A company that sells servo drives under its own brand wants a matching brushless AC servo motor, made for it under contract. Its customers build packaging, labelling and pick-and-place machines, whose axes start and stop all day. They need quick acceleration, smooth slow motion and a position that survives a power cut. The motor must bolt into existing machines and plug into existing cables.

It is a mid-priced product: buyers compare quotes, but they also pay for accuracy and life. The axes are level or balanced, so no holding brake is wanted. Mounting bolts go in from the motor's side.

| Item | Target or limit |
|---|---|
| Volume | 10,000 a year |
| Supply from the drive | 230 V three-phase; 9 A continuous, 29.5 A peak (amplitudes) |
| Output | 1.3 kW at 4750 rpm; 5000 rpm maximum |
| Torque | 3.05 N m continuous, 7.91 N m peak |
| Rotor inertia | At most 1.0 kg cm² |
| Cogging | At most 0.03 N m peak to peak |
| Load at mid shaft end | 680 N across and 250 N inward at 1000 rpm; 390 N and 130 N at 5000 rpm |
| Bearing life | 10,000 h at either load |
| Feedback | Absolute over 4096 turns; 1024 sine and cosine periods a turn |
| Flange | IEC FF100: four 7 mm holes on a 100 mm circle; pilot 80 j6, at most 3 mm high |
| Shaft end | Plain, 16 j6, 40 mm from the mounting face, M5 hole |
| Optional seal | Seat for a 17 × 47 × 7 lip seal |
| Connectors | Two size 16 bayonet receptacles facing the shaft; cable plugs 32 mm across |
| Body | Within 100 mm square; connectors at most 90 mm above the axis |
| Length with shaft | At most 210 mm |
| Mass | At most 4.2 kg |
| Environment | 0 to 40 °C, IP50 without the seal |

---

**What the ratings ask for**

At 4750 rpm, 1.3 kW is 1300 / 497 = 2.6 N m, so the 3.05 N m at standstill sets the winding's heat. The 7.91 N m peak sets its current. The worst load on the shaft is 680 N, 20 mm in front of the mounting face. The hardest demand is the pair of limits on inertia and length, because they pull the rotor in opposite directions.

**Slim rotor, but not too slim**

Torque grows with rotor diameter squared times length, and inertia with the fourth power of diameter. I take 25 kPa of shear in the air gap. At a radius of 19.5 mm and 51 mm of iron that gives 25,000 × 2π × 0.0195² × 0.051 = 3.05 N m.

The rotor is 38 mm over its magnets. As a solid cylinder 50.8 mm long at 7.5 g/cm³ it weighs 0.43 kg and has 0.78 kg cm². A 50 mm rotor of equal torque would have (50/38)² times that, 1.35 kg cm², which is too much. A 30 mm rotor would need 82 mm of iron and make the motor 221 mm long, also too much.

Eight poles face twelve teeth, which cog every 15 degrees. The magnets lie in two rows, 7.5 degrees apart, so that the rows cancel. Their crowns have a 14 mm radius, rounder than the bore. Dogs on the two sintered cores set the step without a fixture. At 5000 rpm a 6.6 g magnet pulls outward with 0.0066 × 0.017 × 524² = 31 N. Adhesive holds it, and a 0.25 mm glass band backs the adhesive. The running gap over the band is 0.5 mm.

**Twelve teeth, wound singly**

A one-piece stator ring would need no joints, but its coils would have to be wound through slot mouths 2 mm wide, with 0.9 mm wire. I split the ring into twelve T-shaped segments instead. Each is wound from outside with 39 turns, stepped to fill the slot, and then the ring is closed and laser-welded.

The continuous current is 6.4 A rms in 0.64 mm² of copper, or 10 A/mm². With 0.59 Ω a phase cold, the loss is 3 × 6.4² × 0.59 = 72 W, and about 100 W hot. That is too dense for coils in still air, so epoxy fills the spaces and carries heat to the housing. Insulation is class H. Three thermal switches, one on each phase, open at 150 °C.

I estimate 3.4 N m at 9 A. The matching back-EMF at 5000 rpm is about 230 V peak between lines, against a supply peak of 325 V.

**A housing that grips the iron**

The stator ring is shrunk into the housing, 0.10 to 0.17 mm tight, for heat and torque. Aluminium outgrows steel by about 11.5 × 10⁻⁶ per degree, so the loosest fit is lost only when both reach 0.10 / (76 × 11.5 × 10⁻⁶) + 20 = 134 °C. In use the iron is the warmer of the two.

The tightest fit stretches the aluminium by up to 0.17 / 76, or 154 MPa, before any stress concentration. Die-cast A380 yields near 160 MPa, so a cast housing loses. An extrusion in 6061-T6 yields at 240 MPa or more and gives the corner recesses for the mounting bolts free. The wall is thinnest at the recess roots, 4.4 mm where it grips the stator.

**Bearings for the overhung load**

The bearing centres lie 15.5 and 101.5 mm behind the mounting face, 86 mm apart. The front one carries 390 × 121.5 / 86 = 551 N at 5000 rpm. A 6003, with about 6 kN of dynamic rating, would last some 4,300 h. A 6203, with 9.5 kN, reaches about 17,000 h, or 16,000 h with the inward 130 N. The rear bearing, a 6202, carries only 161 N.

The front bearing locates the shaft, so the output end stays put as the motor warms. A bevelled circlip wedges its outer ring against a shoulder. The rear bearing floats on a wave spring with 0.8 mm of travel left.

The C45 shaft is weakest at its 16.5 mm grinding relief, under the rear edge of the front bearing. There 680 N gives 22.9 N m, or 52 MPa before any notch effect. The relief's corners are drawn sharp, so they need a radius and a fatigue sum before release.

**An encoder free to follow the shaft**

The encoder is bought, with its own bearings. Bolting its body firmly to the shield would set those bearings against the motor's own. It hangs instead on a flat spring plate, stiff in twist and soft in the other directions. A ground 1 in 10 taper centres it, and an M4 screw draws it in. Slots in the plate's feet let it be set to the magnets.

**Two plugs side by side**

With 32 mm plugs, the receptacles need more than 32 mm between centres and more than 16 mm above the housing. I place them 35.4 mm apart and 17.2 mm up, which leaves 3.4 and 1.2 mm. A cast connector housing at the rear carries them, each on its own steel plate.

Three phase leads of 1.5 mm² drop through a window in the rear shield to a keyed plug on the stator. A green lead earths the shield. Eight wires serve the encoder and two the thermal switches.

**Seals in grooves, metal on metal**

Gaskets under the joints would insulate one piece from the next. O-rings lie in grooves or counterbores, so every screw clamps bare metal and the earth path runs through the whole shell.

**Tools that 10,000 a year will carry**

Both shields and the connector housing are die-cast in A380 and machined only where they mate and at their holes. Their walls are cored thin and drafted. The rear cover and receptacle plates are stamped from DC01. Laminations, 12 million a year, come from one progressive die that also locks them into packs. End insulators are moulded in PPS-GF40. Slot liners are die-cut; the model says only card, and must name an aramid grade for the heat.

**Assembly from the rear**

The stator drops into the hot housing and is potted. The front shield follows with its bearing. Magnets pull hard, so the rotor enters between centres, and its end is 10 mm inside the front bearing before the magnets reach the iron. Then come the rear shield, the wired connector housing, the encoder and the cover. For service, four cover screws expose the encoder, and an M5 screw jacks it off its taper.

**Check against the brief**

- Volume: the processes suit 10,000 a year. Cost: not costed; parts and tools must be quoted first.
- Output, both torques and the supply currents: to be tested, with winding temperature. The 29.5 A peak leaves almost nothing below the 30 A peak of the stator's phase plug.
- Inertia: met, at an estimated 0.86 kg cm² for the whole rotor, against 1.0.
- Cogging: estimated at 0.01 N m, to be tested.
- Bearing life: fatigue met by calculation, about 16,000 h at either load against 10,000 h; the grease's life at running heat is still to be worked out. Shaft load: not yet shown across the shaft, for want of the fatigue sum; the front inner ring's grip against the inward 250 N is to be tested.
- Feedback: met by the bought encoder, with 1024 periods a turn and 4096 turns.
- Flange: holes met, 7 mm on a 100 mm circle, but the rear shield stands in line with the two upper bolts, so they need a ball-ended key. Pilot height met at 2.7 mm of 3. Pilot diameter met: its band of +0.012/−0.007 mm is that of j6. A band down to −0.009 mm would reach 0.002 mm below j6; the narrower one may cost more frequent tool corrections.
- Shaft end: met, 16 mm +0.008/−0.003 (j6), 40 mm long, with M5. Seal seat: bore met, 47 mm and 7.9 mm deep; the shaft's 16.95 mm land still needs the limits of 17 h11.
- Connectors: size and room met, though a cable plug clears the top of the housing by only 1.2 mm. Fit to existing cables is open: the buyer must give their keying and pin order.
- Body: met, 89 mm square of 100, with connectors 78.3 mm above the axis, of 90.
- Length: met, 190 mm of 210. Mass: met, 3.7 kg of 4.2.
- 0 to 40 °C and IP50: to be tested.

Besides the shaft's relief, three weak spots stay open. An inward push on the shaft is held at the front inner ring only by a press fit and retaining compound, estimated at 3 kN against 250 N; this keeps the shaft free of a nut or groove, but one must be added if the grip fails its test. The tightest shrink fit puts an estimated 235 MPa into the housing's recess roots, close to the least yield of 240 MPa, and about 259 MPa at 0 °C, past it; the roots need a larger radius or the fit a narrower band. And the stator's outside needs a 0.04 mm band, so every welded ring is gauged; a trial run must show how many pass.

design.py (build123d, millimetres) builds the pieces and their assembly, and ends with product, the parts list, where each made piece names the folder of its shop programs. Its other words: bodies: what moves as one, the first standing still; joins: how the copies of a body hold; joints: a tree, each at 0 in the pose drawn; cables: drawn only; order: each copy with the way it comes from, and how far; show: about six seconds of the product at work; stands: false if it is held, hung or bolted down; mounted: what a wall, door or bench holds; in_place: wound, tied or threaded where it sits; carries: the load of its use; yearly: how many are made in a year; spec: the ratings, loads, sizes and flows of such a product; drives: what moves each axis; tools: tool points with their payload; tolerances: datums, sizes and fits that matter, by piece. Part 1 of 3:

FILE: design.py
"""Brushless AC servo motor, 1.3 kW, 100 mm bolt circle, with multi-turn encoder and two bayonet receptacles.

Round pieces are built about z, the motor's axis, which points to the rear; y is up.
A station is a distance behind the flange's mounting face.
"""

import functools
import math

from build123d import *


# ---------------------------------------------------------------- threads and casting
PITCH = {3: 0.5, 4: 0.7, 5: 0.8}
CLEARANCE = {3: 3.4, 4: 4.5}
DRILL_POINT = 140
STOCK = 0.5  # on the cast faces that are machined
DRAFT_OUT, DRAFT_IN, CAST_RADIUS = 1.5, 2, 0.6
LEAD_IN = 0.5

# ---------------------------------------------------------------- front shield, IEC 60072 flange FF100
FLANGE, FLANGE_CORNER, FLANGE_T, FLANGE_DRAFT = 89, 5.5, 9.5, 1
BOLT_CIRCLE, BOLT_HOLE = 100, 7
PILOT_D, PILOT_H = 80, 2.7
SEAL_SEAT_D, SEAL_SEAT_FLOOR = 47, 5.2  # for a lip seal 17 x 47 x 7, left empty
POCKET_R_IN, POCKET_R_OUT, POCKET_FLOOR, POCKET_CORNER = 26.5, 36.5, 6.5, 1.2
WEB_W = 10
PAD_AT, PAD_BOSS_D, PAD_D, PAD_DEPTH = (18, 28.5), 8, 6.2, 1  # ejector pads on the webs
PORT_FAR, PORT_NEAR = 40, 23.5  # the screws in the housing's ribs
NOTCH_R, NOTCH_FLARE, NOTCH_FLOOR = 4, 45, 6.5
FRONT_BEARING, FRONT_BEARING_AT = (17, 40, 12, 6.75), 9.5  # 6203: bore, outside, width, ball
CIRCLIP_T, CIRCLIP_SEAT_D, CIRCLIP_BEVEL = 1.75, 41.8, 15  # a bevelled ring wedges the outer ring against its shoulder, and takes up 0.24 of tolerance
CIRCLIP_GROOVE_D, CIRCLIP_GROOVE_W = 43.2, 1.5  # at the groove's floor
FRONT_HUB_D, FRONT_HUB_END, FRONT_HUB_HOLE = 48, 24, 34
SPIGOT_L, SPIGOT_WALL, SPIGOT_PLAY = 5.5, 3.5, 0.04
CORD, CORD_GROOVE_W, CORD_GROOVE_DEPTH, CORD_GROOVE_AT = 1.5, 2, 1.15, 1.7  # O-rings on the spigots and in the faces, squeezed 23%
WEB_CORE, WEB_CORE_FLOOR = [(2.2, 26), (5, 32.4)], 1  # cores behind the webs: half width and radius; 2.2 of wall to the pockets
BACK_SLOT_R, BACK_SLOT_ARC, BACK_SLOT_W, BACK_SLOT_FLOOR, RIB_CORE_D = 40.2, (69, 72), 2.8, 3.5, 5  # cores in the flange's back, under the housing
LABEL_ARC, LABEL_W, LABEL_T = 44, 7, 0.1
AXIS_HEIGHT = FLANGE / 2 + LABEL_T

# ---------------------------------------------------------------- housing
BODY, HOUSING_END = 89, 108
HOUSING_L = HOUSING_END - FLANGE_T
RECESS, RECESS_ROOT, RIB_CHAMFER = 28.2, 6, 1.4  # the corners, which clear the mounting bolts
GROOVE_FROM, GROOVE_ROOT, GROOVE_TO, GROOVE_DEPTH = 10, 15.5, 18.5, 3.5
FRONT_BORE, STATOR_BORE, REAR_BORE, REAR_BORE_L = 75, 76, 76.5, 6
SEAT_RELIEF_W, SEAT_RELIEF_DEPTH = 1.5, 0.3  # lets the stator down onto its shoulder
SHIELD_SCREW_L, SHIELD_THREAD = 12, 11
RATING_LABEL, RATING_LABEL_AT = (48, 56, 3), 72  # on the underside: width, length and corner, and the station of its middle

# ---------------------------------------------------------------- stator
TEETH, SHEET_T, SHEETS, STATOR_AT = 12, 0.5, 102, 33
STACK_L = SHEETS * SHEET_T
STATOR_D, STATOR_HOLE = STATOR_BORE + 0.1, 39.5  # shrunk in, and drawn at its least: the bands make it 0.10 to 0.17 tight, which grips with the housing at 135 C
TOOTH_W, SLOT_MOUTH, SHOE_LIP, SHOE_ROOT, SLOT_FLOOR, SLOT_CORNER = 5.5, 2, 20.7, 21.6, 33, 0.6
TONGUE_AT, TONGUE_R, TONGUE_PLAY = 35.7, 0.9, 0.04  # joints of the segments
SEAM_W, SEAM_DEPTH = 2, 0.6  # the groove over each joint keeps the weld below the rim
LOCKS, LOCK_D, LOCK_H = [(-5, 35), (5, 35), (0, 25)], 1.5, 0.25  # half-sheared pegs lock each sheet into the next, in the die
PEG_AT, PEG_L, PEG_W, PEG_H, PEG_PLAY = 35.4, 3.2, 1.6, 2, 0.25
LINER_T, LINER_OVERHANG, LINER_FOLD, LINER_GAP = 0.25, 2.5, 0.3, 0.1  # past the iron at each end; inner radius; from the middle of the slot
LINER_LIP, LINER_FLAP_END = 3, 21.2  # its leg on the tooth's shoe, and the radius at which its flap between the phases ends
LINER_L, COIL_W = STACK_L + 2 * LINER_OVERHANG, TOOTH_W + 2 * LINER_T
SADDLE_H, SADDLE_EDGE = LINER_OVERHANG + 1, 1  # the turns bend round it beyond the liner's end
CHEEK_T, INNER_CHEEK, OUTER_CHEEK = 1.2, (7.6, 6.4), (16.6, 8)  # width and height
COIL_TURNS, COIL_FROM, COIL_STEP, COIL_BUILD = 39, 21.9, 3.5, (2.4, 3.35, 4.3)  # stepped to fill the slot
POTTING_FRONT, POTTING_REAR, POTTING_HOLE = 8.8, 17, 40
POTTING_STEP, POTTING_HUB_ROOM = 7, (50, 44.5)  # its bore widens so far from the iron, for the front and the rear hub
SWITCH, SWITCH_TEETH = (10, 3.2, 3), (1, 5, 9)  # one thermal switch on each phase
PHASES, THERMAL_WAYS, WAY_PITCH = 3, 2, 4.2  # the stator's two sockets stand in the potting, and reach through the rear shield's wall
STATOR_SOCKET_AT, STATOR_SOCKET_END, STATOR_SOCKET_T, STATOR_SOCKET_WALL = 97.8, 114, 6, 0.8
STATOR_PLUG_NOSE, STATOR_PLUG_GRIP, STATOR_PLUG_KEY = 8, 7.5, 1.4

# ---------------------------------------------------------------- rotor
SHAFT_END_D, SHAFT_END_L, SHAFT_CHAMFER, END_THREAD = 16, 40, 1, 12.5  # plain end with an M5 hole
SEAL_LAND_D = 16.95
FRONT_FIT, REAR_FIT = 0.011, 0.005  # the middles of m5 and k5; bearings with C3 clearance
FRONT_SHOULDER_D, COLLAR_D, COLLAR_L, REAR_SHOULDER_D = 22, 24, 3, 20
RELIEF_W, RELIEF_DEPTH = 1.5, 0.25
POLES, ROWS, MAGNET_L, MAGNET_W, MAGNET_SEAT, ROTOR_D = 8, 2, 25.4, 11, 15.5, 38
MAGNET_CROWN = 14  # rounder than the bore, against cogging
ROW_STEP = 180 / math.lcm(TEETH, POLES)  # the rows stand half a cogging period apart
ROTOR_AT = STATOR_AT + (STACK_L - ROWS * MAGNET_L) / 2
RIM_D, RIM_L, RIM_DRAFT = 29, 5, 6  # a rim at each end of the rotor is drilled to balance it
DOG_AT, DOG_L, DOG_W, DOG_H, DOG_PLAY, DOG_DRAFT = 13.1, 3.2, 2.4, 1.2, 0.1, 10  # dogs and grooves set the cores to each other
CORE_AT = ROTOR_AT - RIM_L
CORE_D, CORE_BORE, MAGNET_PLAY, BAND_T = 34.6, 21, 0.2, 0.25
CORE_SEAT_D = CORE_BORE + 0.04
REAR_BEARING, REAR_BEARING_AT = (15, 35, 11, 6), 96  # 6202
WAVE_OD, WAVE_ID, WAVE_T, WAVE_H, WAVE_BITE = 34.5, 28, 0.4, 1.2, 0.15  # 2.2 high when free, 57 N as fitted, and a stop when flat; drawn a little into both its seats
SHAFT_TAIL, TAIL_D = 113, 14.8
TAPER_D, TAPER, TAPER_L, TAPER_THREAD = 9.25, 0.1, 8.5, 17.5  # the encoder's 1 in 10 taper, ground
TAPER_END_D = TAPER_D - TAPER * TAPER_L
TAPER_RUN_OUT, TAIL_CENTRE_D = 2, 10.4  # room for the wheel and the encoder's tip; a 60 degree centre guards the mouth

# ---------------------------------------------------------------- rear shield and cover
SHIELD_END, LUG_T = 139.5, 2.5
SHIELD_L = SHIELD_END - HOUSING_END
BLOCK_W, BWASHER_TAPER = 70.2, 0.6  # the upper block; each side draws in toward the rear
FACET = (60.6, 58.8)  # x + y of the four slanted faces, in front and behind
EAR_X, EAR_TOP, EAR_FOOT = (BODY / 2, 43.6), (19, 17), (27.5, 22.5)  # the side blocks, in front and behind
CREASE_AT, CREASE_W, CREASE_DEPTH = 14.5, 5, (0.7, 0.1)  # the housing's grooves run out in the side blocks
KEEL_X = (18.5, 17)  # the lower block
SCALLOP_D = 8.2
CHAMBER_D, CHAMBER_FLOOR = 76, 3.5
REAR_HUB_D, REAR_HUB_HOLE = 41.5, 28
LEAD_WAY_R, LEAD_WAY_ANGLE, LEAD_WAY_PLAY, LEAD_WAY_DRAFT = 29.3, 62, 0.75, 8  # the holes that lead the stator's sockets in
POST_X, POST_D = 31, 8
EARTH_R, EARTH_ANGLE, EARTH_POST_D, EARTH_POST_TOP, EARTH_THREAD, EARTH_LUG_TURN = 31.5, -62, 8, 16.5, 7.5, 102
HOOD_RING = [(32.9, 110.4, 4), (32.9, 121.8, 6), (22.9, 137.3, 4)]  # the O-ring round the window: x, station and radius
WINDOW, WINDOW_FLOOR = [(30.6, 112.7, 2), (30.6, 121.1, 4), (21.6, 135, 2)], 20
EAR_CORE, EAR_CORE_D, EAR_CORE_DEPTH = (38.5, -20), 7, 21  # cores in the side blocks, under the housing
TOP_BOSS_W, TOP_BOSS_Y, TOP_BOSS_END = 7, 34, 117.5
COVER_SCREWS = [(side * x, y) for side in (1, -1) for x, y in ((29.5, 32.3), (39.5, -18.4))]
SMALL_THREAD = 6.5  # depth of the M3 holes
COVER_RING_D = 79.6  # the middle of the O-ring's groove; the cover itself seats on metal
COVER_T, MOTOR_L, DISH_SLOPE, DISH_RADIUS = 1.2, 150, 60, 3
BEAD_D, BEAD_VEE, BEAD_RADIUS = 73.6, 6, 2  # the bead round the dish stiffens the rim and leads the cover into the chamber

# ---------------------------------------------------------------- connector housing and receptacles
HOOD_AT, HOOD_Y = 108.5, BODY / 2
HOOD_W, HOOD_H, HOOD_FLAT, HOOD_CORNER = 68, 33.8, 12.7, 4.5
HOOD_BACK_W, HOOD_BACK_H, HOOD_L = 46.5, 26, 29.2
HOOD_WALL, HOOD_FRONT_WALL = 2.5, 8.1
FOOT_W, FOOT_T, FOOT_CORNER = 69, 3.2, 3
FOOT_L = SHIELD_END - HOOD_AT
FOOT_SCREW_X, FOOT_SCREW_AT, TOP_SCREW_AT, TOP_BORE_D, TOP_BORE_DEPTH = 29.9, 134.9, 113.8, 6, 3.5
SOCKET_X, SOCKET_Y, SOCKET_FRONT = 17.7, 61.7, 96.1
PLATE, PLATE_T, PLATE_CORNER, PLATE_SCREWS, PLATE_HOLE = 31, 1.5, 3, 24.6, 3.2  # MIL-DTL-26482, shell size 16
PLATE_AT = HOOD_AT - PLATE_T
PLATE_THREAD, HOOD_HOLE, PLATE_RING_SEAT = 5.3, 26.2, 29.6  # an O-ring lies in a counterbore, and the plate seats on metal
BARREL_D, BARREL_BORE, SHELL_COLLAR_D, SHELL_COLLAR_T = 25.2, 22, 28.5, 1.5
BARREL_L = PLATE_AT - SOCKET_FRONT
BAYONET_D, BAYONET_H, BAYONET_AT, KEYWAY_ANGLES = 2, 1.5, 2.8, (90, 195, 230, 305, 350)
NECK_D, NECK_FLAT, NECK_L, NECK_BORE, NECK_PLAY, NUT_D, NUT_T = 22, 10.3, 8, 18.5, 0.1, 25, 5
COLLAR_RING, COLLAR_CORD, COLLAR_GROOVE_W, COLLAR_GROOVE_DEPTH = 23.5, 1, 1.35, 0.8  # the O-ring under a receptacle's collar
INSERT_END, CONTACT_END = 9.3, 11.3
POWER_PIN_D, POWER_PIN_BACK, POWER_PIN_PITCH = 2.9, 1.5, 7.4
SIGNAL_PIN_D, SIGNAL_PIN_BACK, SIGNAL_RINGS = 1.6, 1.2, (3.9, 7.4)

# ---------------------------------------------------------------- encoder and its torque support
ENCODER_AT, ENCODER_D, ENCODER_L, ENCODER_SCREW_R, ENCODER_HEAD_AT = 115, 50, 30, 20, 22
ENCODER_BASE, ENCODER_SHAFT_D, ENCODER_CAN_T, ENCODER_BOARD_T = 8, 12, 0.5, 1.2
ENCODER_DISC_AT, ENCODER_SCAN_AT, ENCODER_COUNT_AT = 10, 13, 21
ENCODER_BORE, BACK_OFF, BACK_OFF_L = 5.2, 5, 10  # an M5 x 40 in the back-off thread jacks the encoder out of its taper
PLUG_W, PLUG_L, PLUG_AT, PLUG_FROM, PLUG_TO = 10, 5, 16.7, 23, 32
# The torque support is a flat spring plate: 5000 N m/rad in torsion (1750 Hz), 6 N for 0.02 of run-out, 5 N for 0.5 along the axis
SUPPORT_T, SUPPORT_SIZE, SUPPORT_CORNER, SUPPORT_HOLE = 0.5, (57, 37), 2, 16
SUPPORT_CUT, LINK_W, LINK_L = 1, (1, 1.6), (29, 38)  # cuts free a link along each side: at the feet, and at the encoder's screws
SUPPORT_TAB_W, SUPPORT_TAB_END, SUPPORT_SLOT = (9, 7), 3.5, 2  # the feet have slots, to set the commutation
POST_TOP = ENCODER_AT - SUPPORT_T - HOUSING_END

UP = (Align.CENTER, Align.CENTER, Align.MIN)


# ================================================================ helpers
def tan(degrees):
    return math.tan(math.radians(degrees))


def polar(radius, degrees):
    return radius * math.cos(math.radians(degrees)), radius * math.sin(math.radians(degrees))


def turn(point, degrees):
    """A corner (x, y) or (x, y, radius), turned about the origin."""
    cos, sin = polar(1, degrees)
    return (point[0] * cos - point[1] * sin, point[0] * sin + point[1] * cos, *point[2:])


def both_sides(right):
    """The corners of a right half, followed by their mirror images."""
    return [*right, *[(-x, *rest) for x, *rest in reversed(right)]]


def blend(before, corner, after, radius):
    """Start, middle and end of the arc that rounds a corner."""
    back, on = (before - corner).normalized(), (after - corner).normalized()
    half = math.acos(back.dot(on)) / 2
    reach = radius / math.tan(half)
    return corner + back * reach, corner + (back + on).normalized() * (radius / math.sin(half) - radius), corner + on * reach


def outline(corners, plane=Plane.XY):
    """The face within corners (x, y) or (x, y, radius)."""
    if sum(a[0] * b[1] - a[1] * b[0] for a, b in zip(corners, [*corners[1:], corners[0]])) < 0:
        corners = corners[::-1]
    spots = [Vector(*corner[:2]) for corner in corners]
    bends = [blend(spots[k - 1], spot, spots[(k + 1) % len(spots)], corners[k][2]) if corners[k][2:] else (spot, spot) for k, spot in enumerate(spots)]
    with BuildSketch() as flat:
        with BuildLine():
            for bend, following in zip(bends, bends[1:] + bends[:1]):
                if len(bend) == 3:
                    ThreePointArc(*bend)
                Line(bend[-1], following[0])
        make_face()
    face = flat.sketch.face()
    return plane * (face if face.normal_at().Z > 0 else -face)


def profile(corners):
    """The half section (radius, z) of a round body."""
    return outline(corners, Plane.XZ)


def drafted(shape, narrow, wide, angle):
    """A prism of that face or those corners at z = narrow, which widens by the angle on its way to z = wide."""
    face = shape if isinstance(shape, Face) else outline(shape)
    way = 1 if wide > narrow else -1
    prism = Solid.extrude(Pos(0, 0, narrow) * face, (0, 0, wide - narrow))
    walls = prism.faces().filter_by(lambda wall: abs(wall.normal_at().Z) < 1e-6)
    return prism.draft(walls, Plane((0, 0, narrow), z_dir=(0, 0, -way)), angle)


def rounded_tip(core, z, radius=CAST_RADIUS):
    """A core whose end at z is rounded, so that the casting has no sharp corner there."""
    return core.fillet(radius, core.edges().filter_by_position(Axis.Z, z - 0.01, z + 0.01).filter_by(lambda edge: edge.bounding_box().size.Z < 0.01))


def drill_depth(size, thread):
    return thread + 2.5 * PITCH[size]


@functools.cache
def tapped(size, thread):
    """A blind tapped hole that runs from z = 0 toward -z, with its tap drill and point."""
    core, depth = (size - PITCH[size]) / 2, drill_depth(size, thread)
    with BuildPart() as hole:
        revolve(profile([(0, 0), (size / 2, 0), (size / 2, -thread), (core, -thread), (core, -depth), (0, -depth - core / tan(DRILL_POINT / 2))]), Axis.Z)
    return hole.part


def socket_width(ways):
    return (ways + 1 / 3) * WAY_PITCH


def spigot_profile(bore, root, way):
    """The turned outside of a shield's spigot, from its root to its tip, with the O-ring's groove."""
    r = (bore - SPIGOT_PLAY) / 2
    floor = bore / 2 - CORD_GROOVE_DEPTH
    steps = [(r, 0), (r, CORD_GROOVE_AT), (floor, CORD_GROOVE_AT), (floor, CORD_GROOVE_AT + CORD_GROOVE_W), (r, CORD_GROOVE_AT + CORD_GROOVE_W), (r, SPIGOT_L - LEAD_IN), (r - LEAD_IN, SPIGOT_L)]
    return [(radius, root + way * along) for radius, along in steps]


FRONT_PORTS = [turn((PORT_NEAR, PORT_FAR), 90 * k) for k in range(4)]
REAR_PORTS = [(side * x, y) for side in (1, -1) for x, y in ((PORT_FAR, PORT_NEAR), (PORT_NEAR, -PORT_FAR))]
BOLTS = [polar(BOLT_CIRCLE / 2, 45 + 90 * k) for k in range(4)]
PADS = [turn(pad, 90 * k) for k in range(4) for pad in (PAD_AT, PAD_AT[::-1])]
POSTS = [(POST_X, 0), (-POST_X, 0)]
EARTH_POST = polar(EARTH_R, EARTH_ANGLE)
LEAD_WAYS = {ways: Location((*polar(LEAD_WAY_R, angle), 0), angle - 90) for ways, angle in ((PHASES, LEAD_WAY_ANGLE), (THERMAL_WAYS, 180 - LEAD_WAY_ANGLE))}
PLATE_HOLES = [(i * PLATE_SCREWS / 2, j * PLATE_SCREWS / 2) for i in (1, -1) for j in (1, -1)]
HOOD_SCREWS = [(0, TOP_SCREW_AT), (FOOT_SCREW_X, FOOT_SCREW_AT), (-FOOT_SCREW_X, FOOT_SCREW_AT)]  # x and station
TOOTH_ANGLES = [-k * 360 / TEETH for k in range(TEETH)]
FRONT_BEARING_END = FRONT_BEARING_AT + FRONT_BEARING[2]
REAR_BEARING_END = REAR_BEARING_AT + REAR_BEARING[2]


# ================================================================ front shield
def pocket_face():
    """The mouth of the upper pocket in the pilot."""
    with BuildSketch() as flat:
        Circle(POCKET_R_OUT)
        Circle(POCKET_R_IN, mode=Mode.SUBTRACT)
        apex = WEB_W / math.sqrt(2)
        Polygon((0, apex), (FLANGE, apex + FLANGE), (-FLANGE, apex + FLANGE), mode=Mode.INTERSECT)
        with Locations(*PADS):
            Circle(PAD_BOSS_D / 2, mode=Mode.SUBTRACT)
    face = flat.faces().sort_by(SortBy.AREA)[-1]
    return face.fillet_2d(POCKET_CORNER, face.vertices())


def notch_face():
    """The notch round the upper front screw: straight toward the bolt hole, flared toward the middle."""
    x, rim, top = PORT_NEAR + NOTCH_R, FLANGE / 2 - 0.8, FLANGE / 2 + 1.5
    apex = PORT_FAR - NOTCH_R / tan((90 - NOTCH_FLARE) / 2)
    flare = x - (rim - apex) / tan(NOTCH_FLARE)
    return outline([(x, apex, NOTCH_R), (x, rim, 2), (x + 5, top), (flare - 7, top), (flare, rim, 4)])


def flange_cores():
    """The cores that thin the flange from behind, one set for each quarter."""
    back = FLANGE_T + STOCK
    with BuildSketch() as slot:
        SlotArc(Edge.make_circle(BACK_SLOT_R, start_angle=BACK_SLOT_ARC[0], end_angle=sum(BACK_SLOT_ARC)), BACK_SLOT_W)
    with BuildSketch() as rib:
        with Locations((PORT_FAR, PORT_NEAR)):
            Circle(RIB_CORE_D / 2)
    web = [turn(corner, -45) for corner in both_sides([(x, y, 1.3) for x, y in WEB_CORE])]
    with BuildPart() as cores:
        with PolarLocations(0, 4):
            for shape, floor in ((web, WEB_CORE_FLOOR), (slot.face(), BACK_SLOT_FLOOR), (rib.face(), BACK_SLOT_FLOOR)):
                add(rounded_tip(drafted(shape, back, floor, -1.5 * DRAFT_IN), floor))
    return cores.part


@functools.cache
def front_shield_casting():
    front, back = -PILOT_H - STOCK, FLANGE_T + STOCK
    pilot, spigot, hub = PILOT_D / 2 + STOCK, FRONT_BORE / 2 + STOCK, FRONT_HUB_D / 2
    inner, tip = FRONT_BORE / 2 - SPIGOT_WALL, FLANGE_T + SPIGOT_L
    seal, seat, hole = SEAL_SEAT_D / 2 - STOCK, FRONT_BEARING[1] / 2 - STOCK, FRONT_HUB_HOLE / 2 - STOCK
    with BuildPart() as casting:
        with BuildSketch(Plane.XY.offset(back)):
            RectangleRounded(FLANGE, FLANGE, FLANGE_CORNER)
        extrude(amount=-(back + STOCK), taper=FLANGE_DRAFT)
        revolve(profile([(0, front), (pilot - 0.1, front), (pilot, -STOCK), (spigot, back), (spigot - 0.2, tip), (inner + 0.3, tip), (inner, back, 0.8),
                         (hub + 0.5, back, 1.5), (hub, FRONT_HUB_END, 1), (0, FRONT_HUB_END)]), Axis.Z)
        revolve(profile([(0, front), (seal + 0.2, front), (seal - 0.2, SEAL_SEAT_FLOOR - STOCK, CAST_RADIUS), (seat + 0.25, SEAL_SEAT_FLOOR - STOCK), (seat - 0.3, FRONT_BEARING_END - STOCK, CAST_RADIUS),
                         (hole + 0.1, FRONT_BEARING_END - STOCK), (hole - 0.1, FRONT_HUB_END), (0, FRONT_HUB_END)]), Axis.Z, mode=Mode.SUBTRACT)
        with PolarLocations(0, 4):
            add(rounded_tip(drafted(pocket_face(), front, POCKET_FLOOR, -DRAFT_IN), POCKET_FLOOR), mode=Mode.SUBTRACT)
            add(drafted(notch_face(), NOTCH_FLOOR, -STOCK, DRAFT_IN), mode=Mode.SUBTRACT)
        with Locations(*[(x, y, front) for x, y in PADS]):
            Cone(PAD_D / 2 + 0.1, PAD_D / 2 - 0.1, PAD_DEPTH + STOCK, align=UP, mode=Mode.SUBTRACT)
        add(flange_cores(), mode=Mode.SUBTRACT)
        with Locations(*[(x, y, -STOCK) for x, y in BOLTS]):
            Cone(BOLT_HOLE / 2 - 0.2, BOLT_HOLE / 2 - 0.7, back + STOCK, align=UP, mode=Mode.SUBTRACT)
    return casting.part


def front_bore_profile():
    """Seal seat, bearing seat and shaft hole, from the pilot's face inward."""
    seal, seat, hole = SEAL_SEAT_D / 2, FRONT_BEARING[1] / 2, FRONT_HUB_HOLE / 2
    return [(seal + LEAD_IN, -PILOT_H), (seal, LEAD_IN - PILOT_H), (seal, SEAL_SEAT_FLOOR), (seat + LEAD_IN, SEAL_SEAT_FLOOR), (seat, SEAL_SEAT_FLOOR + LEAD_IN),
            (seat, FRONT_BEARING_END), (hole, FRONT_BEARING_END), (hole, FRONT_HUB_END)]


def pilot_profile():
    return [(PILOT_D / 2 - LEAD_IN, -PILOT_H), (PILOT_D / 2, LEAD_IN - PILOT_H), (PILOT_D / 2, 0)]


def circlip_wall(diameter):
    """The station of the groove's bevelled wall at that diameter."""
    return FRONT_BEARING_AT - CIRCLIP_T + (diameter - FRONT_BEARING[1]) / 2 * tan(CIRCLIP_BEVEL)


def make_front_shield():
    far, mouth, floor = FLANGE, FRONT_BEARING[1] - 2, circlip_wall(CIRCLIP_GROOVE_D)
    with BuildPart() as shield:
        add(front_shield_casting())
        revolve(profile([(0, -2 * PILOT_H), (0, -PILOT_H), *pilot_profile(), (far, 0), (far, -2 * PILOT_H)]), Axis.Z, mode=Mode.SUBTRACT)
        revolve(profile([(0, -PILOT_H), *front_bore_profile(), (0, FRONT_HUB_END)]), Axis.Z, mode=Mode.SUBTRACT)
        revolve(profile([(far, FLANGE_T), *spigot_profile(FRONT_BORE, FLANGE_T, 1), (far, FLANGE_T + SPIGOT_L)]), Axis.Z, mode=Mode.SUBTRACT)
        revolve(profile([(mouth / 2, circlip_wall(mouth)), (CIRCLIP_GROOVE_D / 2, floor), (CIRCLIP_GROOVE_D / 2, floor + CIRCLIP_GROOVE_W), (mouth / 2, floor + CIRCLIP_GROOVE_W)]), Axis.Z, mode=Mode.SUBTRACT)
        with Locations(*BOLTS):
            Hole(BOLT_HOLE / 2)
        with Locations(*FRONT_PORTS):
            Hole(CLEARANCE[4] / 2)
    return shield.part


# ================================================================ housing
def housing_corners():
    half = BODY / 2
    groove = [(half, GROOVE_FROM, 1), (half - GROOVE_DEPTH, GROOVE_ROOT, 0.8), (half, GROOVE_TO, 0.6)]
    corner = [(half, RECESS - RIB_CHAMFER, 0.8), (half - RIB_CHAMFER, RECESS, 0.8), (RECESS, RECESS, RECESS_ROOT), (RECESS, half - RIB_CHAMFER, 0.8), (RECESS - RIB_CHAMFER, half, 0.8)]
    upper = groove + corner
    return both_sides([(x, -y, r) for x, y, r in reversed(upper)] + upper)


def housing_bore_profile():
    """From the rear face to the front face."""
    rear, seat, front = REAR_BORE / 2, STATOR_BORE / 2, FRONT_BORE / 2
    ramp, stop = 1, STATOR_AT - FLANGE_T  # the ramps lead the O-rings and the stator in
    return [(rear + 0.4, HOUSING_L), (rear, HOUSING_L - ramp), (rear, HOUSING_L - REAR_BORE_L), (seat, HOUSING_L - REAR_BORE_L - ramp), (seat, stop), (front, stop), (front, ramp), (front + 0.4, 0)]


def make_housing():
    with BuildPart() as housing:
        extrude(outline(housing_corners()), HOUSING_L)
        revolve(profile([(0, HOUSING_L), *housing_bore_profile(), (0, 0)]), Axis.Z, mode=Mode.SUBTRACT)
        with Locations(*[Location((x, y, 0), (180, 0, 0)) for x, y in FRONT_PORTS], *[Pos(x, y, HOUSING_L) for x, y in REAR_PORTS]):
            add(tapped(4, SHIELD_THREAD), mode=Mode.SUBTRACT)
        with Locations((0, 0, STATOR_AT - FLANGE_T)):
            Cylinder(STATOR_BORE / 2 + SEAT_RELIEF_DEPTH, SEAT_RELIEF_W, align=UP, mode=Mode.SUBTRACT)
    return housing.part


# ================================================================ rear shield
def shield_corners(end, top, creased=True):
    """The rear shield's outline at its front (0) or rear (1) end."""
    facet, ear, keel = FACET[end], EAR_X[end], KEEL_X[end]
    block, bottom = BLOCK_W / 2 - end * BWASHER_TAPER, -EAR_X[end]
    creases = [(ear - depth, side * CREASE_AT + dy) for side in (-1, 1) for depth, dy in ((0, -CREASE_W / 2), (CREASE_DEPTH[end], 0), (0, CREASE_W / 2))]
    creases[-1] = (ear, CREASE_AT + 0.8)
    return both_sides([(keel, bottom, 0.8), (keel, keel - facet, 0.8), (facet - EAR_FOOT[end], -EAR_FOOT[end], 3), (ear, -EAR_FOOT[end], 2), *(creases if creased else []),
                       (ear, EAR_TOP[end], 1), (facet - EAR_TOP[end], EAR_TOP[end], 1.5), (block, facet - block, 6), (block, top, 0.6)])


def window_corners():
    """The window under the connector housing, as x and station."""
    boss = TOP_BOSS_W / 2
    return both_sides([(boss, TOP_BOSS_END - 0.5, 2.5), (boss, WINDOW[0][1], 1.5), *WINDOW])


def on_top(y):
    """The plane at that height on which x and station are drawn; it faces down."""
    return Plane(origin=(0, y, -HOUSING_END), x_dir=(1, 0, 0), z_dir=(0, -1, 0))


def window_core():
    """The side core that forms the window; it draws out upward."""
    with BuildPart() as core:
        add(on_top(BODY / 2 + 2) * drafted(window_corners(), 0, BODY / 2 + 2 - WINDOW_FLOOR, -DRAFT_OUT))
    return core.part


def hood_ring_path():
    return outline(both_sides(HOOD_RING)).outer_wire()


def hood_ring_groove():
    with BuildPart() as groove:
        with BuildSketch():
            add(Face(hood_ring_path().offset_2d(CORD_GROOVE_W / 2)))
            add(Face(hood_ring_path().offset_2d(-CORD_GROOVE_W / 2)), mode=Mode.SUBTRACT)
        extrude(amount=CORD_GROOVE_DEPTH, dir=(0, 0, 1))
    return groove.part


def chamber_core():
    """The encoder's chamber, with the posts and the boss that stand in it."""
    end, half = SHIELD_L + STOCK, EARTH_POST_D / 2
    rim, floor = CHAMBER_D / 2, CHAMBER_D / 2 - (end - CHAMBER_FLOOR) * tan(DRAFT_OUT)
    with BuildPart() as core:
        revolve(profile([(0, CHAMBER_FLOOR), (floor, CHAMBER_FLOOR, 1), (rim, end), (0, end)]), Axis.Z)
        with Locations(*[(x, y, CHAMBER_FLOOR) for x, y in POSTS]):
            Cone(POST_D / 2 + 0.2, POST_D / 2, POST_TOP + STOCK - CHAMBER_FLOOR, align=UP, mode=Mode.SUBTRACT)
        with Locations(Location((*EARTH_POST, 0), EARTH_ANGLE)):
            add(drafted([(-half, -half, half - 0.5), (2 * half, -half), (2 * half, half), (-half, half, half - 0.5)], EARTH_POST_TOP, CHAMBER_FLOOR, DRAFT_IN), mode=Mode.SUBTRACT)
        add(drafted(both_sides([(TOP_BOSS_W / 2, TOP_BOSS_Y, 2), (TOP_BOSS_W / 2, BODY / 2)]), TOP_BOSS_END - HOUSING_END, CHAMBER_FLOOR, DRAFT_IN), mode=Mode.SUBTRACT)
    return core.part


def lead_way_cores():
    with BuildPart() as cores:
        for ways, place in LEAD_WAYS.items():
            x, y, corner = socket_width(ways) / 2 + LEAD_WAY_PLAY, STATOR_SOCKET_T / 2 + LEAD_WAY_PLAY, 2 * LEAD_WAY_PLAY
            add(place * drafted(both_sides([(x, -y, corner), (x, y, corner)]), CHAMBER_FLOOR, -STOCK, LEAD_WAY_DRAFT))
    return cores.part


def ear_cores():
    with BuildPart() as cores:
        with Locations(*[(side * EAR_CORE[0], EAR_CORE[1], -STOCK) for side in (1, -1)]):
            Cone(EAR_CORE_D / 2, EAR_CORE_D / 2 - 1, EAR_CORE_DEPTH + STOCK, align=UP)
        fillet(cores.edges().group_by(Axis.Z)[-1], 2 * CAST_RADIUS)
    return cores.part


COVER_HOLES = [Pos(x, y, SHIELD_L) for x, y in COVER_SCREWS]
HOOD_HOLES = [Location((x, BODY / 2, station - HOUSING_END), (-90, 0, 0)) for x, station in HOOD_SCREWS]
HUB_NOSE = REAR_BEARING_AT - HOUSING_END - 1
SPRING_SEAT = REAR_BEARING_END + WAVE_H - HOUSING_END


@functools.cache
def rear_shield_casting():
    end, top = SHIELD_L + STOCK, BODY / 2 + STOCK
    spigot, inner, hub = REAR_BORE / 2 + STOCK, REAR_BORE / 2 - SPIGOT_WALL, REAR_HUB_D / 2
    seat, hole = REAR_BEARING[1] / 2 - STOCK, REAR_HUB_HOLE / 2 - STOCK
    lug = RECESS - 0.7
    with BuildPart() as casting:
        loft([outline(shield_corners(0, top + 0.5), Plane.XY.offset(-STOCK)), outline(shield_corners(1, top - 0.2), Plane.XY.offset(end))], ruled=True)
        ears = [(BODY / 2 - 0.1, GROOVE_TO, 0.5), (BODY / 2 - 0.1, lug, 1.5), (lug, lug), (lug, GROOVE_TO)]
        for corners in (ears, [(-x, *rest) for x, *rest in ears], [(y, -x, *rest) for x, y, *rest in ears], [(-y, -x, *rest) for x, y, *rest in ears]):
            add(drafted(corners, -STOCK, LUG_T, -DRAFT_IN))
        with Locations(*[(x, y, LUG_T) for x, y in REAR_PORTS]):
            Cone(SCALLOP_D / 2, SCALLOP_D / 2 + 0.55, end - LUG_T, align=UP, mode=Mode.SUBTRACT)
        revolve(profile([(spigot, -STOCK), (spigot - 0.2, -SPIGOT_L), (inner + 0.3, -SPIGOT_L), (inner, -STOCK - 0.3), (inner - 0.3, -STOCK)]), Axis.Z)
        revolve(profile([(0, -STOCK), (hub + 1.5, -STOCK), (hub + 0.4, -STOCK - 1.1), (hub, HUB_NOSE, 0.8), (0, HUB_NOSE)]), Axis.Z)
        revolve(profile([(0, HUB_NOSE), (seat + 0.2, HUB_NOSE), (seat - 0.3, SPRING_SEAT - STOCK, CAST_RADIUS), (hole + 0.1, SPRING_SEAT - STOCK), (hole - 0.1, CHAMBER_FLOOR), (0, CHAMBER_FLOOR)]), Axis.Z, mode=Mode.SUBTRACT)
        add(chamber_core(), mode=Mode.SUBTRACT)
        add(window_core(), mode=Mode.SUBTRACT)
        add(ear_cores(), mode=Mode.SUBTRACT)
        add(lead_way_cores(), mode=Mode.SUBTRACT)
    return casting.part


def rear_bore_profile():
    """Bearing seat, spring seat and shaft hole, from the hub's nose rearward."""
    seat, hole = REAR_BEARING[1] / 2, REAR_HUB_HOLE / 2
    return [(seat + LEAD_IN, HUB_NOSE), (seat, HUB_NOSE + LEAD_IN), (seat, SPRING_SEAT), (hole, SPRING_SEAT), (hole, CHAMBER_FLOOR)]


def make_rear_shield():
    far = BODY
    with BuildPart() as shield:
        add(rear_shield_casting())
        revolve(profile([(far, 0), *spigot_profile(REAR_BORE, 0, -1), (far, -SPIGOT_L)]), Axis.Z, mode=Mode.SUBTRACT)
        revolve(profile([(0, HUB_NOSE), *rear_bore_profile(), (0, CHAMBER_FLOOR)]), Axis.Z, mode=Mode.SUBTRACT)
        split(bisect_by=Plane.XY.offset(SHIELD_L), keep=Keep.BOTTOM)
        split(bisect_by=Plane.XZ.offset(-BODY / 2), keep=Keep.TOP)
        with Locations(*[(x, y, LUG_T) for x, y in REAR_PORTS]):
            Hole(CLEARANCE[4] / 2, LUG_T)
        with Locations(*[(x, y, POST_TOP) for x, y in POSTS]):
            Cylinder(POST_D / 2 + 1, STOCK, align=UP, mode=Mode.SUBTRACT)
            Hole(3 / 2, POST_TOP + STOCK)  # M3
        with Locations(*COVER_HOLES, *HOOD_HOLES):
            add(tapped(3, SMALL_THREAD), mode=Mode.SUBTRACT)
        with Locations((*EARTH_POST, EARTH_POST_TOP)):
            add(tapped(4, EARTH_THREAD), mode=Mode.SUBTRACT)
        with BuildSketch(Plane.XY.offset(SHIELD_L)):
            Circle((COVER_RING_D + CORD_GROOVE_W) / 2)
            Circle((COVER_RING_D - CORD_GROOVE_W) / 2, mode=Mode.SUBTRACT)
        extrude(amount=-CORD_GROOVE_DEPTH, mode=Mode.SUBTRACT)
        add(on_top(BODY / 2) * hood_ring_groove(), mode=Mode.SUBTRACT)
    return shield.part


def cover_corners():
    corners = shield_corners(1, BODY / 2, creased=False)
    return [(x, y, 2 if y > BODY / 2 - 1 else r) for x, y, r in corners]


def dish_corners(lift, far):
    """The cover's inner (lift 0) or outer (lift COVER_T) face, from the axis outward."""
    depth, shift = MOTOR_L - SHIELD_END - COVER_T, lift * tan(DISH_SLOPE / 2)
    bead = BEAD_D / 2 - BEAD_VEE / tan(DISH_SLOPE)
    return [(0, depth + lift), (bead - (depth + BEAD_VEE) / tan(DISH_SLOPE) + shift, depth + lift, DISH_RADIUS + lift), (bead, lift / polar(1, DISH_SLOPE)[0] - BEAD_VEE, BEAD_RADIUS + COVER_T - lift),
            (BEAD_D / 2 - shift, lift, BEAD_RADIUS + lift), (far, lift)]


def make_rear_cover():
    with BuildPart() as cover:
        revolve(profile(dish_corners(0, BODY) + dish_corners(COVER_T, BODY)[::-1]), Axis.Z)
        extrude(outline(cover_corners()), MOTOR_L - SHIELD_END + 1, both=True, mode=Mode.INTERSECT)
        with Locations(*COVER_SCREWS):
            Hole(CLEARANCE[3] / 2)
    return cover.part


# ================================================================ connector housing: z is up from its foot, y runs rearward from its front face
def hood_section(y, width, height, radius, low, lean=0):
    half = width / 2
    plane = Plane(origin=(0, y, 0), x_dir=(1, 0, 0), z_dir=(0, -1, -tan(lean)))
    return outline(both_sides([(half - low * tan(FLANGE_DRAFT), low), (half - height * tan(FLANGE_DRAFT), height, radius)]), plane)


def hood_room(low):
    """The hollow of the connector housing, down to z = low."""
    wall, radius = HOOD_WALL, HOOD_CORNER - HOOD_WALL
    with BuildPart() as room:
        loft([hood_section(HOOD_FRONT_WALL, HOOD_W - 2 * wall, HOOD_H - wall, radius, low, -DRAFT_IN),
              hood_section(HOOD_FLAT - 0.7, HOOD_W - 2 * wall, HOOD_H - wall, radius, low),
              hood_section(HOOD_L - wall, HOOD_BACK_W - wall, HOOD_BACK_H - wall / 2, radius, low, DRAFT_IN)], ruled=True)
    return room.part


def socket_cores():
    """The two pins of the side core that forms the front face."""
    with BuildPart() as pins:
        with Locations(*[Location((side * SOCKET_X, -STOCK, SOCKET_Y - HOOD_Y), (-90, 0, 0)) for side in (1, -1)]):
            Cone(HOOD_HOLE / 2 + 0.1, HOOD_HOLE / 2 - 0.2, HOOD_FRONT_WALL + 4 * STOCK, align=UP)
    return pins.part


def foot_corners(front=0):
    return both_sides([(FOOT_W / 2, front), (FOOT_W / 2, FOOT_L, FOOT_CORNER)])


@functools.cache
def connector_housing_casting():
    with BuildPart() as casting:
        loft([hood_section(-STOCK, HOOD_W, HOOD_H, HOOD_CORNER, 1), hood_section(HOOD_FLAT, HOOD_W, HOOD_H, HOOD_CORNER, 1),
              hood_section(HOOD_L, HOOD_BACK_W, HOOD_BACK_H, HOOD_CORNER, 1, DRAFT_OUT)], ruled=True)
        fillet(casting.faces().sort_by(Axis.Y)[-1].edges().filter_by(lambda edge: edge.center().Z > 2), 2)
        extrude(outline(foot_corners(-2), Plane.XY.offset(-STOCK)), FOOT_T + STOCK, taper=DRAFT_IN)
        split(bisect_by=Plane.XZ.offset(STOCK), keep=Keep.BOTTOM)
        add(hood_room(-2), mode=Mode.SUBTRACT)
        add(socket_cores(), mode=Mode.SUBTRACT)
    return casting.part


def make_connector_housing():
    with BuildPart() as hood:
        add(connector_housing_casting())
        split(bisect_by=Plane.XY, keep=Keep.TOP)
        split(bisect_by=Plane.XZ, keep=Keep.BOTTOM)
        with Locations((0, TOP_SCREW_AT - HOOD_AT, HOOD_H)):
            CounterBoreHole(CLEARANCE[3] / 2, TOP_BORE_D / 2, TOP_BORE_DEPTH)
        with Locations(*[(x, station - HOOD_AT, FOOT_T) for x, station in HOOD_SCREWS[1:]]):
            Hole(CLEARANCE[3] / 2, FOOT_T)
        with Locations(*[Location((side * SOCKET_X + x, 0, SOCKET_Y - HOOD_Y + y), (90, 0, 0)) for side in (1, -1) for x, y in PLATE_HOLES]):
            add(tapped(3, PLATE_THREAD), mode=Mode.SUBTRACT)
        with Locations(*[Location((side * SOCKET_X, 0, SOCKET_Y - HOOD_Y), (-90, 0, 0)) for side in (1, -1)]):
            Cylinder(PLATE_RING_SEAT / 2, CORD_GROOVE_DEPTH, align=UP, mode=Mode.SUBTRACT)
    return hood.part


def neck_face(play):
    """A receptacle's threaded neck with its flat, or the hole for it."""
    with BuildSketch() as flat:
        Circle(NECK_D / 2 + play)
        split(bisect_by=Plane.XZ.offset(-NECK_FLAT - play), keep=Keep.TOP)
    return flat.sketch.face()


def make_receptacle_plate():
    with BuildPart() as plate:
        with BuildSketch():
            RectangleRounded(PLATE, PLATE, PLATE_CORNER)
            add(neck_face(NECK_PLAY), mode=Mode.SUBTRACT)
            with Locations(*PLATE_HOLES):
                Circle(PLATE_HOLE / 2, mode=Mode.SUBTRACT)
        extrude(amount=PLATE_T)
    return plate.part


# ================================================================ receptacles: z = 0 is the front face of their plate
POWER_PINS = [(i * POWER_PIN_PITCH / 2, j * POWER_PIN_PITCH / 2) for i, j in ((-1, 1), (-1, -1), (1, 1), (1, -1))]  # A, B, C, D
SIGNAL_PINS = [polar(SIGNAL_RINGS[1], angle) for angle in (0, 30, 90, 120, 150, 180, 210, 240, 270, 300)] + [polar(SIGNAL_RINGS[0], angle) for angle in (0, 180, 240, 300)] + [(0, 0)]
SIGNAL_CAVITIES = [polar(SIGNAL_RINGS[1], 30 * k) for k in range(12)] + [polar(SIGNAL_RINGS[0], 60 * k) for k in range(6)] + [(0, 0)]
SHELL_FLOOR = -1


def make_receptacle_shell():
    barrel, collar, bore = BARREL_D / 2, SHELL_COLLAR_D / 2, BARREL_BORE / 2
    with BuildPart() as shell:
        revolve(profile([(0, -BARREL_L), (barrel, -BARREL_L, 0.5), (barrel, -SHELL_COLLAR_T, 0.5), (collar, -SHELL_COLLAR_T, 0.4), (collar, 0), (0, 0)]), Axis.Z)
        extrude(neck_face(0), NECK_L)
        with Locations(*[Location((0, 0, BAYONET_AT - BARREL_L), angle) * Rot(0, 90, 0) for angle in (30, 150, 270)]):
            Cylinder(BAYONET_D / 2, barrel + BAYONET_H, align=UP)
        revolve(profile([(0, -BARREL_L), (bore + 0.3, -BARREL_L), (bore, 0.3 - BARREL_L), (bore, SHELL_FLOOR), (NECK_BORE / 2, SHELL_FLOOR), (NECK_BORE / 2, NECK_L), (0, NECK_L)]), Axis.Z, mode=Mode.SUBTRACT)
        ring, floor = COLLAR_RING / 2, -COLLAR_GROOVE_DEPTH
        revolve(profile([(ring, 0), (ring, floor), (ring + COLLAR_GROOVE_W, floor), (ring + COLLAR_GROOVE_W, 0)]), Axis.Z, mode=Mode.SUBTRACT)
        with Locations(*[Location((*polar(bore, angle), -BARREL_L), angle) for angle in KEYWAY_ANGLES]):
            Box(1.4, 1.8, BARREL_L - 3, align=UP, mode=Mode.SUBTRACT)
    return shell.part


def make_power_insert():
    front = 0.8 - BARREL_L
    with BuildPart() as insert:
        revolve(profile([(0, front), (BARREL_BORE / 2 - 0.6, front, 0.4), (BARREL_BORE / 2 - 0.6, SHELL_FLOOR), (NECK_BORE / 2, SHELL_FLOOR), (NECK_BORE / 2, INSERT_END), (0, INSERT_END)]), Axis.Z)
        with Locations(*[Location((x, y, front), (180, 0, 0)) for x, y in POWER_PINS]):
            CounterBoreHole(POWER_PIN_D / 2, POWER_PIN_D, BARREL_L - 3)
        with Locations((0, 0, front)):
            with PolarLocations(SIGNAL_RINGS[1], 4):
                Cylinder(1, BARREL_L - 3, align=UP, mode=Mode.SUBTRACT)  # cavities for brake contacts, left empty
    return insert.part


def make_feedback_insert():
    with BuildPart() as insert:
        revolve(profile([(0, SHELL_FLOOR - 1), (BARREL_BORE / 2, SHELL_FLOOR - 1), (BARREL_BORE / 2, SHELL_FLOOR), (NECK_BORE / 2, SHELL_FLOOR), (NECK_BORE / 2, INSERT_END), (0, INSERT_END)]), Axis.Z)
        with Locations(*SIGNAL_PINS):
            Hole(SIGNAL_PIN_D / 2)
        with Locations(*[(x, y, SHELL_FLOOR - 1) for x, y in SIGNAL_CAVITIES]):
            Cylinder(SIGNAL_PIN_D / 2, NECK_L, align=UP, mode=Mode.SUBTRACT)  # the unused cavities are plugged behind
    return insert.part


def contact_pin(diameter, back):
    with BuildPart() as pin:
        revolve(profile([(0, back - BARREL_L), (diameter / 2, back - BARREL_L, 0.45 * diameter), (diameter / 2, CONTACT_END), (0, CONTACT_END)]), Axis.Z)
    return pin.part


def make_power_pin():
    return contact_pin(POWER_PIN_D, POWER_PIN_BACK)


def make_signal_pin():
    return contact_pin(SIGNAL_PIN_D, SIGNAL_PIN_BACK)


def make_receptacle_nut():
    with BuildPart() as nut:
        Cylinder(NUT_D / 2, NUT_T, align=UP)
        Hole(NECK_D / 2)
        with Locations((0, 0, NUT_T)):
            with PolarLocations(NECK_D / 2, 4):
                Box(4, 2.5, 2, mode=Mode.SUBTRACT)  # for a pin spanner
    return nut.part


# ================================================================ stator: the first tooth lies on +y
HALF_PITCH = 180 / TEETH


def slot_corners():
    """The slot to the right of the upper tooth, from the bore round to the bore."""
    half = TOOTH_W / 2
    flank = [(-SLOT_MOUTH / 2, STATOR_HOLE / 2 - 1), (-SLOT_MOUTH / 2, SHOE_LIP), turn((half, SHOE_ROOT), HALF_PITCH), turn((half, SLOT_FLOOR, SLOT_CORNER), HALF_PITCH)]
    corners = [*flank, (0, SLOT_FLOOR / polar(1, HALF_PITCH)[0]), *[(-x, *rest) for x, *rest in reversed(flank)]]
    return [turn(corner, -HALF_PITCH) for corner in corners]


def seam_corners():
    """The weld's groove, as it would lie on +y."""
    return both_sides([(SEAM_W / 4, STATOR_D / 2 - SEAM_DEPTH), (3 * SEAM_W / 4, STATOR_D / 2 + SEAM_DEPTH)])


def segment_face():
    """A T-shaped segment, with a tongue on its left and a groove on its right."""
    with BuildSketch() as flat:
        Circle(STATOR_D / 2)
        Circle(STATOR_HOLE / 2, mode=Mode.SUBTRACT)
        add(outline([(0, 0), polar(STATOR_D, 90 - HALF_PITCH), polar(STATOR_D, 90 + HALF_PITCH)]), mode=Mode.INTERSECT)
        with PolarLocations(0, 2, 0, 4 * HALF_PITCH):
            add(outline(slot_corners()), mode=Mode.SUBTRACT)
        with PolarLocations(0, 2, -HALF_PITCH, 4 * HALF_PITCH):
            add(outline(seam_corners()), mode=Mode.SUBTRACT)
        with Locations(polar(TONGUE_AT, 90 + HALF_PITCH)):
            Circle(TONGUE_R)
        with Locations(polar(TONGUE_AT, 90 - HALF_PITCH)):
            Circle(TONGUE_R + TONGUE_PLAY, mode=Mode.SUBTRACT)
        with Locations((0, PEG_AT)):
            SlotOverall(PEG_L + PEG_PLAY, PEG_W + PEG_PLAY, mode=Mode.SUBTRACT)
    return flat.sketch.face()


def make_stator_lamination():
    with BuildPart() as lamination:
        extrude(segment_face(), SHEET_T, dir=(0, 0, 1))
        with Locations(*LOCKS):
            Cylinder(LOCK_D / 2, LOCK_H, align=UP, mode=Mode.SUBTRACT)
        with Locations(*[(x, y, SHEET_T) for x, y in LOCKS]):
            Cylinder(LOCK_D / 2, LOCK_H, align=UP)
    return lamination.part


def make_end_lamination():
    """The sheet that ends a pack is pierced in place of the pegs."""
    with BuildPart() as lamination:
        extrude(segment_face(), SHEET_T, dir=(0, 0, 1))
        with Locations(*LOCKS):
            Hole(LOCK_D / 2)
    return lamination.part

def liner_folds():
    """The liner's outer face: over the shoe, along the tooth and the slot's floor, and back between the phases."""
    root, lip = Vector(*slot_corners()[2]), Vector(*slot_corners()[1])
    flap = [turn((-LINER_GAP, y), -HALF_PITCH) for y in (SLOT_FLOOR / polar(1, HALF_PITCH)[0] - LINER_GAP * tan(HALF_PITCH), LINER_FLAP_END)]
    return [root + (lip - root).normalized() * LINER_LIP, root, Vector(TOOTH_W / 2, SLOT_FLOOR), *[Vector(*spot) for spot in flap]]


def liner_face(lift):
    """The corners of the liner's outer (lift 0) or inner (lift LINER_T) face."""
    folds, corners = liner_folds(), []
    inward = [(b - a).normalized().cross(Vector(0, 0, 1)) for a, b in zip(folds, folds[1:])]
    for spot, before, after in zip(folds, inward[:1] + inward, inward + inward[-1:]):
        x, y, _ = spot + (before + after) * (lift / (1 + before.dot(after)))
        corners.append((x, y) if before is after else (x, y, LINER_FOLD + LINER_T - lift))
    return corners


@functools.cache
def make_slot_liner():
    with BuildPart() as liner:
        extrude(outline(liner_face(0) + liner_face(LINER_T)[::-1]), LINER_L / 2, both=True)
    return liner.part


@functools.cache
def insulator_body():
    """The saddle stands between the ends of the two liners, and the cheeks outside them."""
    half, (inner_w, inner_h), (outer_w, outer_h) = TOOTH_W / 2, INNER_CHEEK, OUTER_CHEEK
    back = COIL_FROM - CHEEK_T - 0.5
    with BuildPart() as body:
        extrude(outline(both_sides([(half, 0), (half, SADDLE_H, SADDLE_EDGE)]), Plane.XZ.offset(-back - CHEEK_T / 2)), SLOT_FLOOR - back, dir=(0, 1, 0))
        extrude(outline(both_sides([(inner_w / 2, back, 0.2), (inner_w / 2, back + 0.5, 0.2), (half - 0.4, COIL_FROM, 0.5)])), inner_h, taper=0.7)
        with BuildSketch():
            with Locations((0, SLOT_FLOOR + CHEEK_T / 2)):
                RectangleRounded(outer_w, CHEEK_T, 0.3)
        extrude(amount=outer_h, taper=1)
        extrude(outline(both_sides([(outer_w / 2 - 1, SLOT_FLOOR + CHEEK_T / 2), (PEG_L, PEG_AT + PEG_W, 1)])), CHEEK_T, taper=1)
    return body.part


def make_tooth_insulator():
    with BuildPart() as insulator:
        add(insulator_body())
        with BuildSketch():
            with Locations((0, PEG_AT)):
                SlotOverall(PEG_L, PEG_W)
        extrude(amount=-PEG_H, taper=1)
        chamfer(insulator.faces().sort_by(Axis.Z)[0].edges(), 0.3)
    return insulator.part


@functools.cache
def make_coil():
    with BuildPart() as coil:
        for step, build in enumerate(COIL_BUILD):
            with BuildSketch(Plane.XZ.offset(-COIL_FROM - step * COIL_STEP)):
                RectangleRounded(COIL_W + 2 * build, STACK_L + 2 * (SADDLE_H + build), SADDLE_EDGE + build)
                RectangleRounded(COIL_W, STACK_L + 2 * SADDLE_H, SADDLE_EDGE, mode=Mode.SUBTRACT)
            extrude(amount=-COIL_STEP)
    return coil.part


def socket_foot(ways):
    """What the potting holds of a stator socket."""
    with BuildPart() as foot:
        for rim, height in ((0, STATOR_AT + STACK_L + POTTING_REAR - STATOR_SOCKET_AT), (1.2, 1.2)):
            with BuildSketch():
                RectangleRounded(socket_width(ways) + 2 * rim, STATOR_SOCKET_T + 2 * rim, 1 + rim)
            extrude(amount=height)
    return foot.part


def plug_nose(ways):
    """A stator plug's section; it goes in one way only, with its key toward the housing."""
    with BuildSketch() as flat:
        RectangleRounded(socket_width(ways) - 2 * STATOR_SOCKET_WALL, STATOR_SOCKET_T - 2 * STATOR_SOCKET_WALL, 0.3)
        with Locations((WAY_PITCH / 2, (STATOR_SOCKET_T - STATOR_SOCKET_WALL) / 2)):
            Rectangle(STATOR_PLUG_KEY, STATOR_SOCKET_WALL)
    return flat.sketch.face()


def make_stator_socket(ways):
    length = STATOR_SOCKET_END - STATOR_SOCKET_AT
    with BuildPart() as socket:
        with BuildSketch():
            RectangleRounded(socket_width(ways), STATOR_SOCKET_T, 1)
        extrude(amount=length)
        chamfer(socket.edges().group_by(Axis.Z)[-1], 0.4)
        add(socket_foot(ways))
        extrude(Pos(0, 0, length) * plug_nose(ways), STATOR_PLUG_NOSE, dir=(0, 0, -1), mode=Mode.SUBTRACT)
    return socket.part


def make_stator_plug(ways):
    with BuildPart() as plug:
        extrude(plug_nose(ways), STATOR_PLUG_NOSE - LEAD_IN, dir=(0, 0, -1))
        chamfer(plug.edges().group_by(Axis.Z)[0], 0.25)
        with BuildSketch():
            RectangleRounded(socket_width(ways), STATOR_SOCKET_T, 1)
        extrude(amount=STATOR_PLUG_GRIP)
    return plug.part


def make_thermal_switch():
    with BuildPart() as switch:
        Box(*SWITCH, align=UP)
        fillet(switch.edges().filter_by(Axis.X), 0.8)
    return switch.part


def crown(step):
    """The radius of a coil's step, and how far it stands from the middle of the stack."""
    return COIL_FROM + (step + 0.5) * COIL_STEP, STACK_L / 2 + SADDLE_H + COIL_BUILD[step]


# Places about the middle of the stack
TOOTH_PLACES = [Rot(0, 0, angle) for angle in TOOTH_ANGLES]
LINER_PLACES = [tooth * Rot(0, flip, 0) for flip in (0, 180) for tooth in TOOTH_PLACES]
INSULATOR_PLACES = [place * Pos(0, 0, STACK_L / 2) for place in LINER_PLACES]
SWITCH_PLACES = [TOOTH_PLACES[tooth] * Pos(0, *crown(1)) for tooth in SWITCH_TEETH]
STACK_MIDDLE = STATOR_AT + STACK_L / 2


def make_potting():
    half, hole, (front_hub, rear_hub) = STACK_L / 2, POTTING_HOLE / 2, POTTING_HUB_ROOM
    step, front, rear = half + POTTING_STEP, half + POTTING_FRONT, half + POTTING_REAR
    flank = [(-SLOT_MOUTH / 2, hole), *[turn(corner, HALF_PITCH) for corner in slot_corners()[1:4]]]
    slot = [*flank, (0, SLOT_FLOOR / polar(1, HALF_PITCH)[0]), *[(-x, *rest) for x, *rest in reversed(flank)]]
    with BuildPart() as potting:
        revolve(profile([(hole, -half), (hole, -step), (front_hub / 2, -step), (front_hub / 2 + 2, -front), (FRONT_BORE / 2, -front), (FRONT_BORE / 2, -half)]), Axis.Z)
        revolve(profile([(hole, half), (hole, step), (rear_hub / 2, step + 2), (rear_hub / 2, rear), (STATOR_BORE / 2, rear), (STATOR_BORE / 2, half)]), Axis.Z)
        bar = extrude(outline(slot), half, both=True, mode=Mode.PRIVATE)
        with PolarLocations(0, TEETH, HALF_PITCH):
            add(bar)
        with Locations(*INSULATOR_PLACES):
            add(insulator_body(), mode=Mode.SUBTRACT)
        with Locations(*TOOTH_PLACES):
            add(make_coil(), mode=Mode.SUBTRACT)
        with Locations(*LINER_PLACES):
            add(make_slot_liner(), mode=Mode.SUBTRACT)
        with Locations(*SWITCH_PLACES):
            add(make_thermal_switch(), mode=Mode.SUBTRACT)
        for ways, place in LEAD_WAYS.items():
            add(Pos(0, 0, STATOR_SOCKET_AT - STACK_MIDDLE) * place * socket_foot(ways), mode=Mode.SUBTRACT)
    return potting.part


# ================================================================ rotor
CORE_L = MAGNET_L + RIM_L
JOURNALS = {"end": (SHAFT_END_D, -SHAFT_END_L, -PILOT_H), "land": (SEAL_LAND_D, -PILOT_H, FRONT_BEARING_AT - 1), "front": (FRONT_BEARING[0] + FRONT_FIT, FRONT_BEARING_AT - 1, FRONT_BEARING_END),
            "core": (CORE_SEAT_D, CORE_AT, CORE_AT + ROWS * CORE_L + 1), "rear": (REAR_BEARING[0] + REAR_FIT, REAR_BEARING_AT, REAR_BEARING_END + 1)}  # ground: diameter, from, to
RELIEFS = [(FRONT_BEARING[0], FRONT_BEARING_END - RELIEF_W), (CORE_SEAT_D, CORE_AT), (REAR_BEARING[0], REAR_BEARING_AT)]  # diameter beside it, from
END_CENTRE_D = 6.6


def shaft_front_profile(stock=0):
    """From the shaft end to the collar; stock is left on the journals for grinding."""
    end, land, seat = (JOURNALS[name][0] / 2 + stock for name in ("end", "land", "front"))
    shoulder, collar = FRONT_SHOULDER_D / 2, COLLAR_D / 2
    return [(end - SHAFT_CHAMFER, -SHAFT_END_L), (end, SHAFT_CHAMFER - SHAFT_END_L), (end, -PILOT_H - 0.45), (land, -PILOT_H), (land, JOURNALS["land"][2] - LEAD_IN), (seat, JOURNALS["land"][2]),
            (seat, FRONT_BEARING_END), (shoulder, FRONT_BEARING_END), (shoulder, CORE_AT - COLLAR_L - 1), (collar, CORE_AT - COLLAR_L), (collar, CORE_AT)]
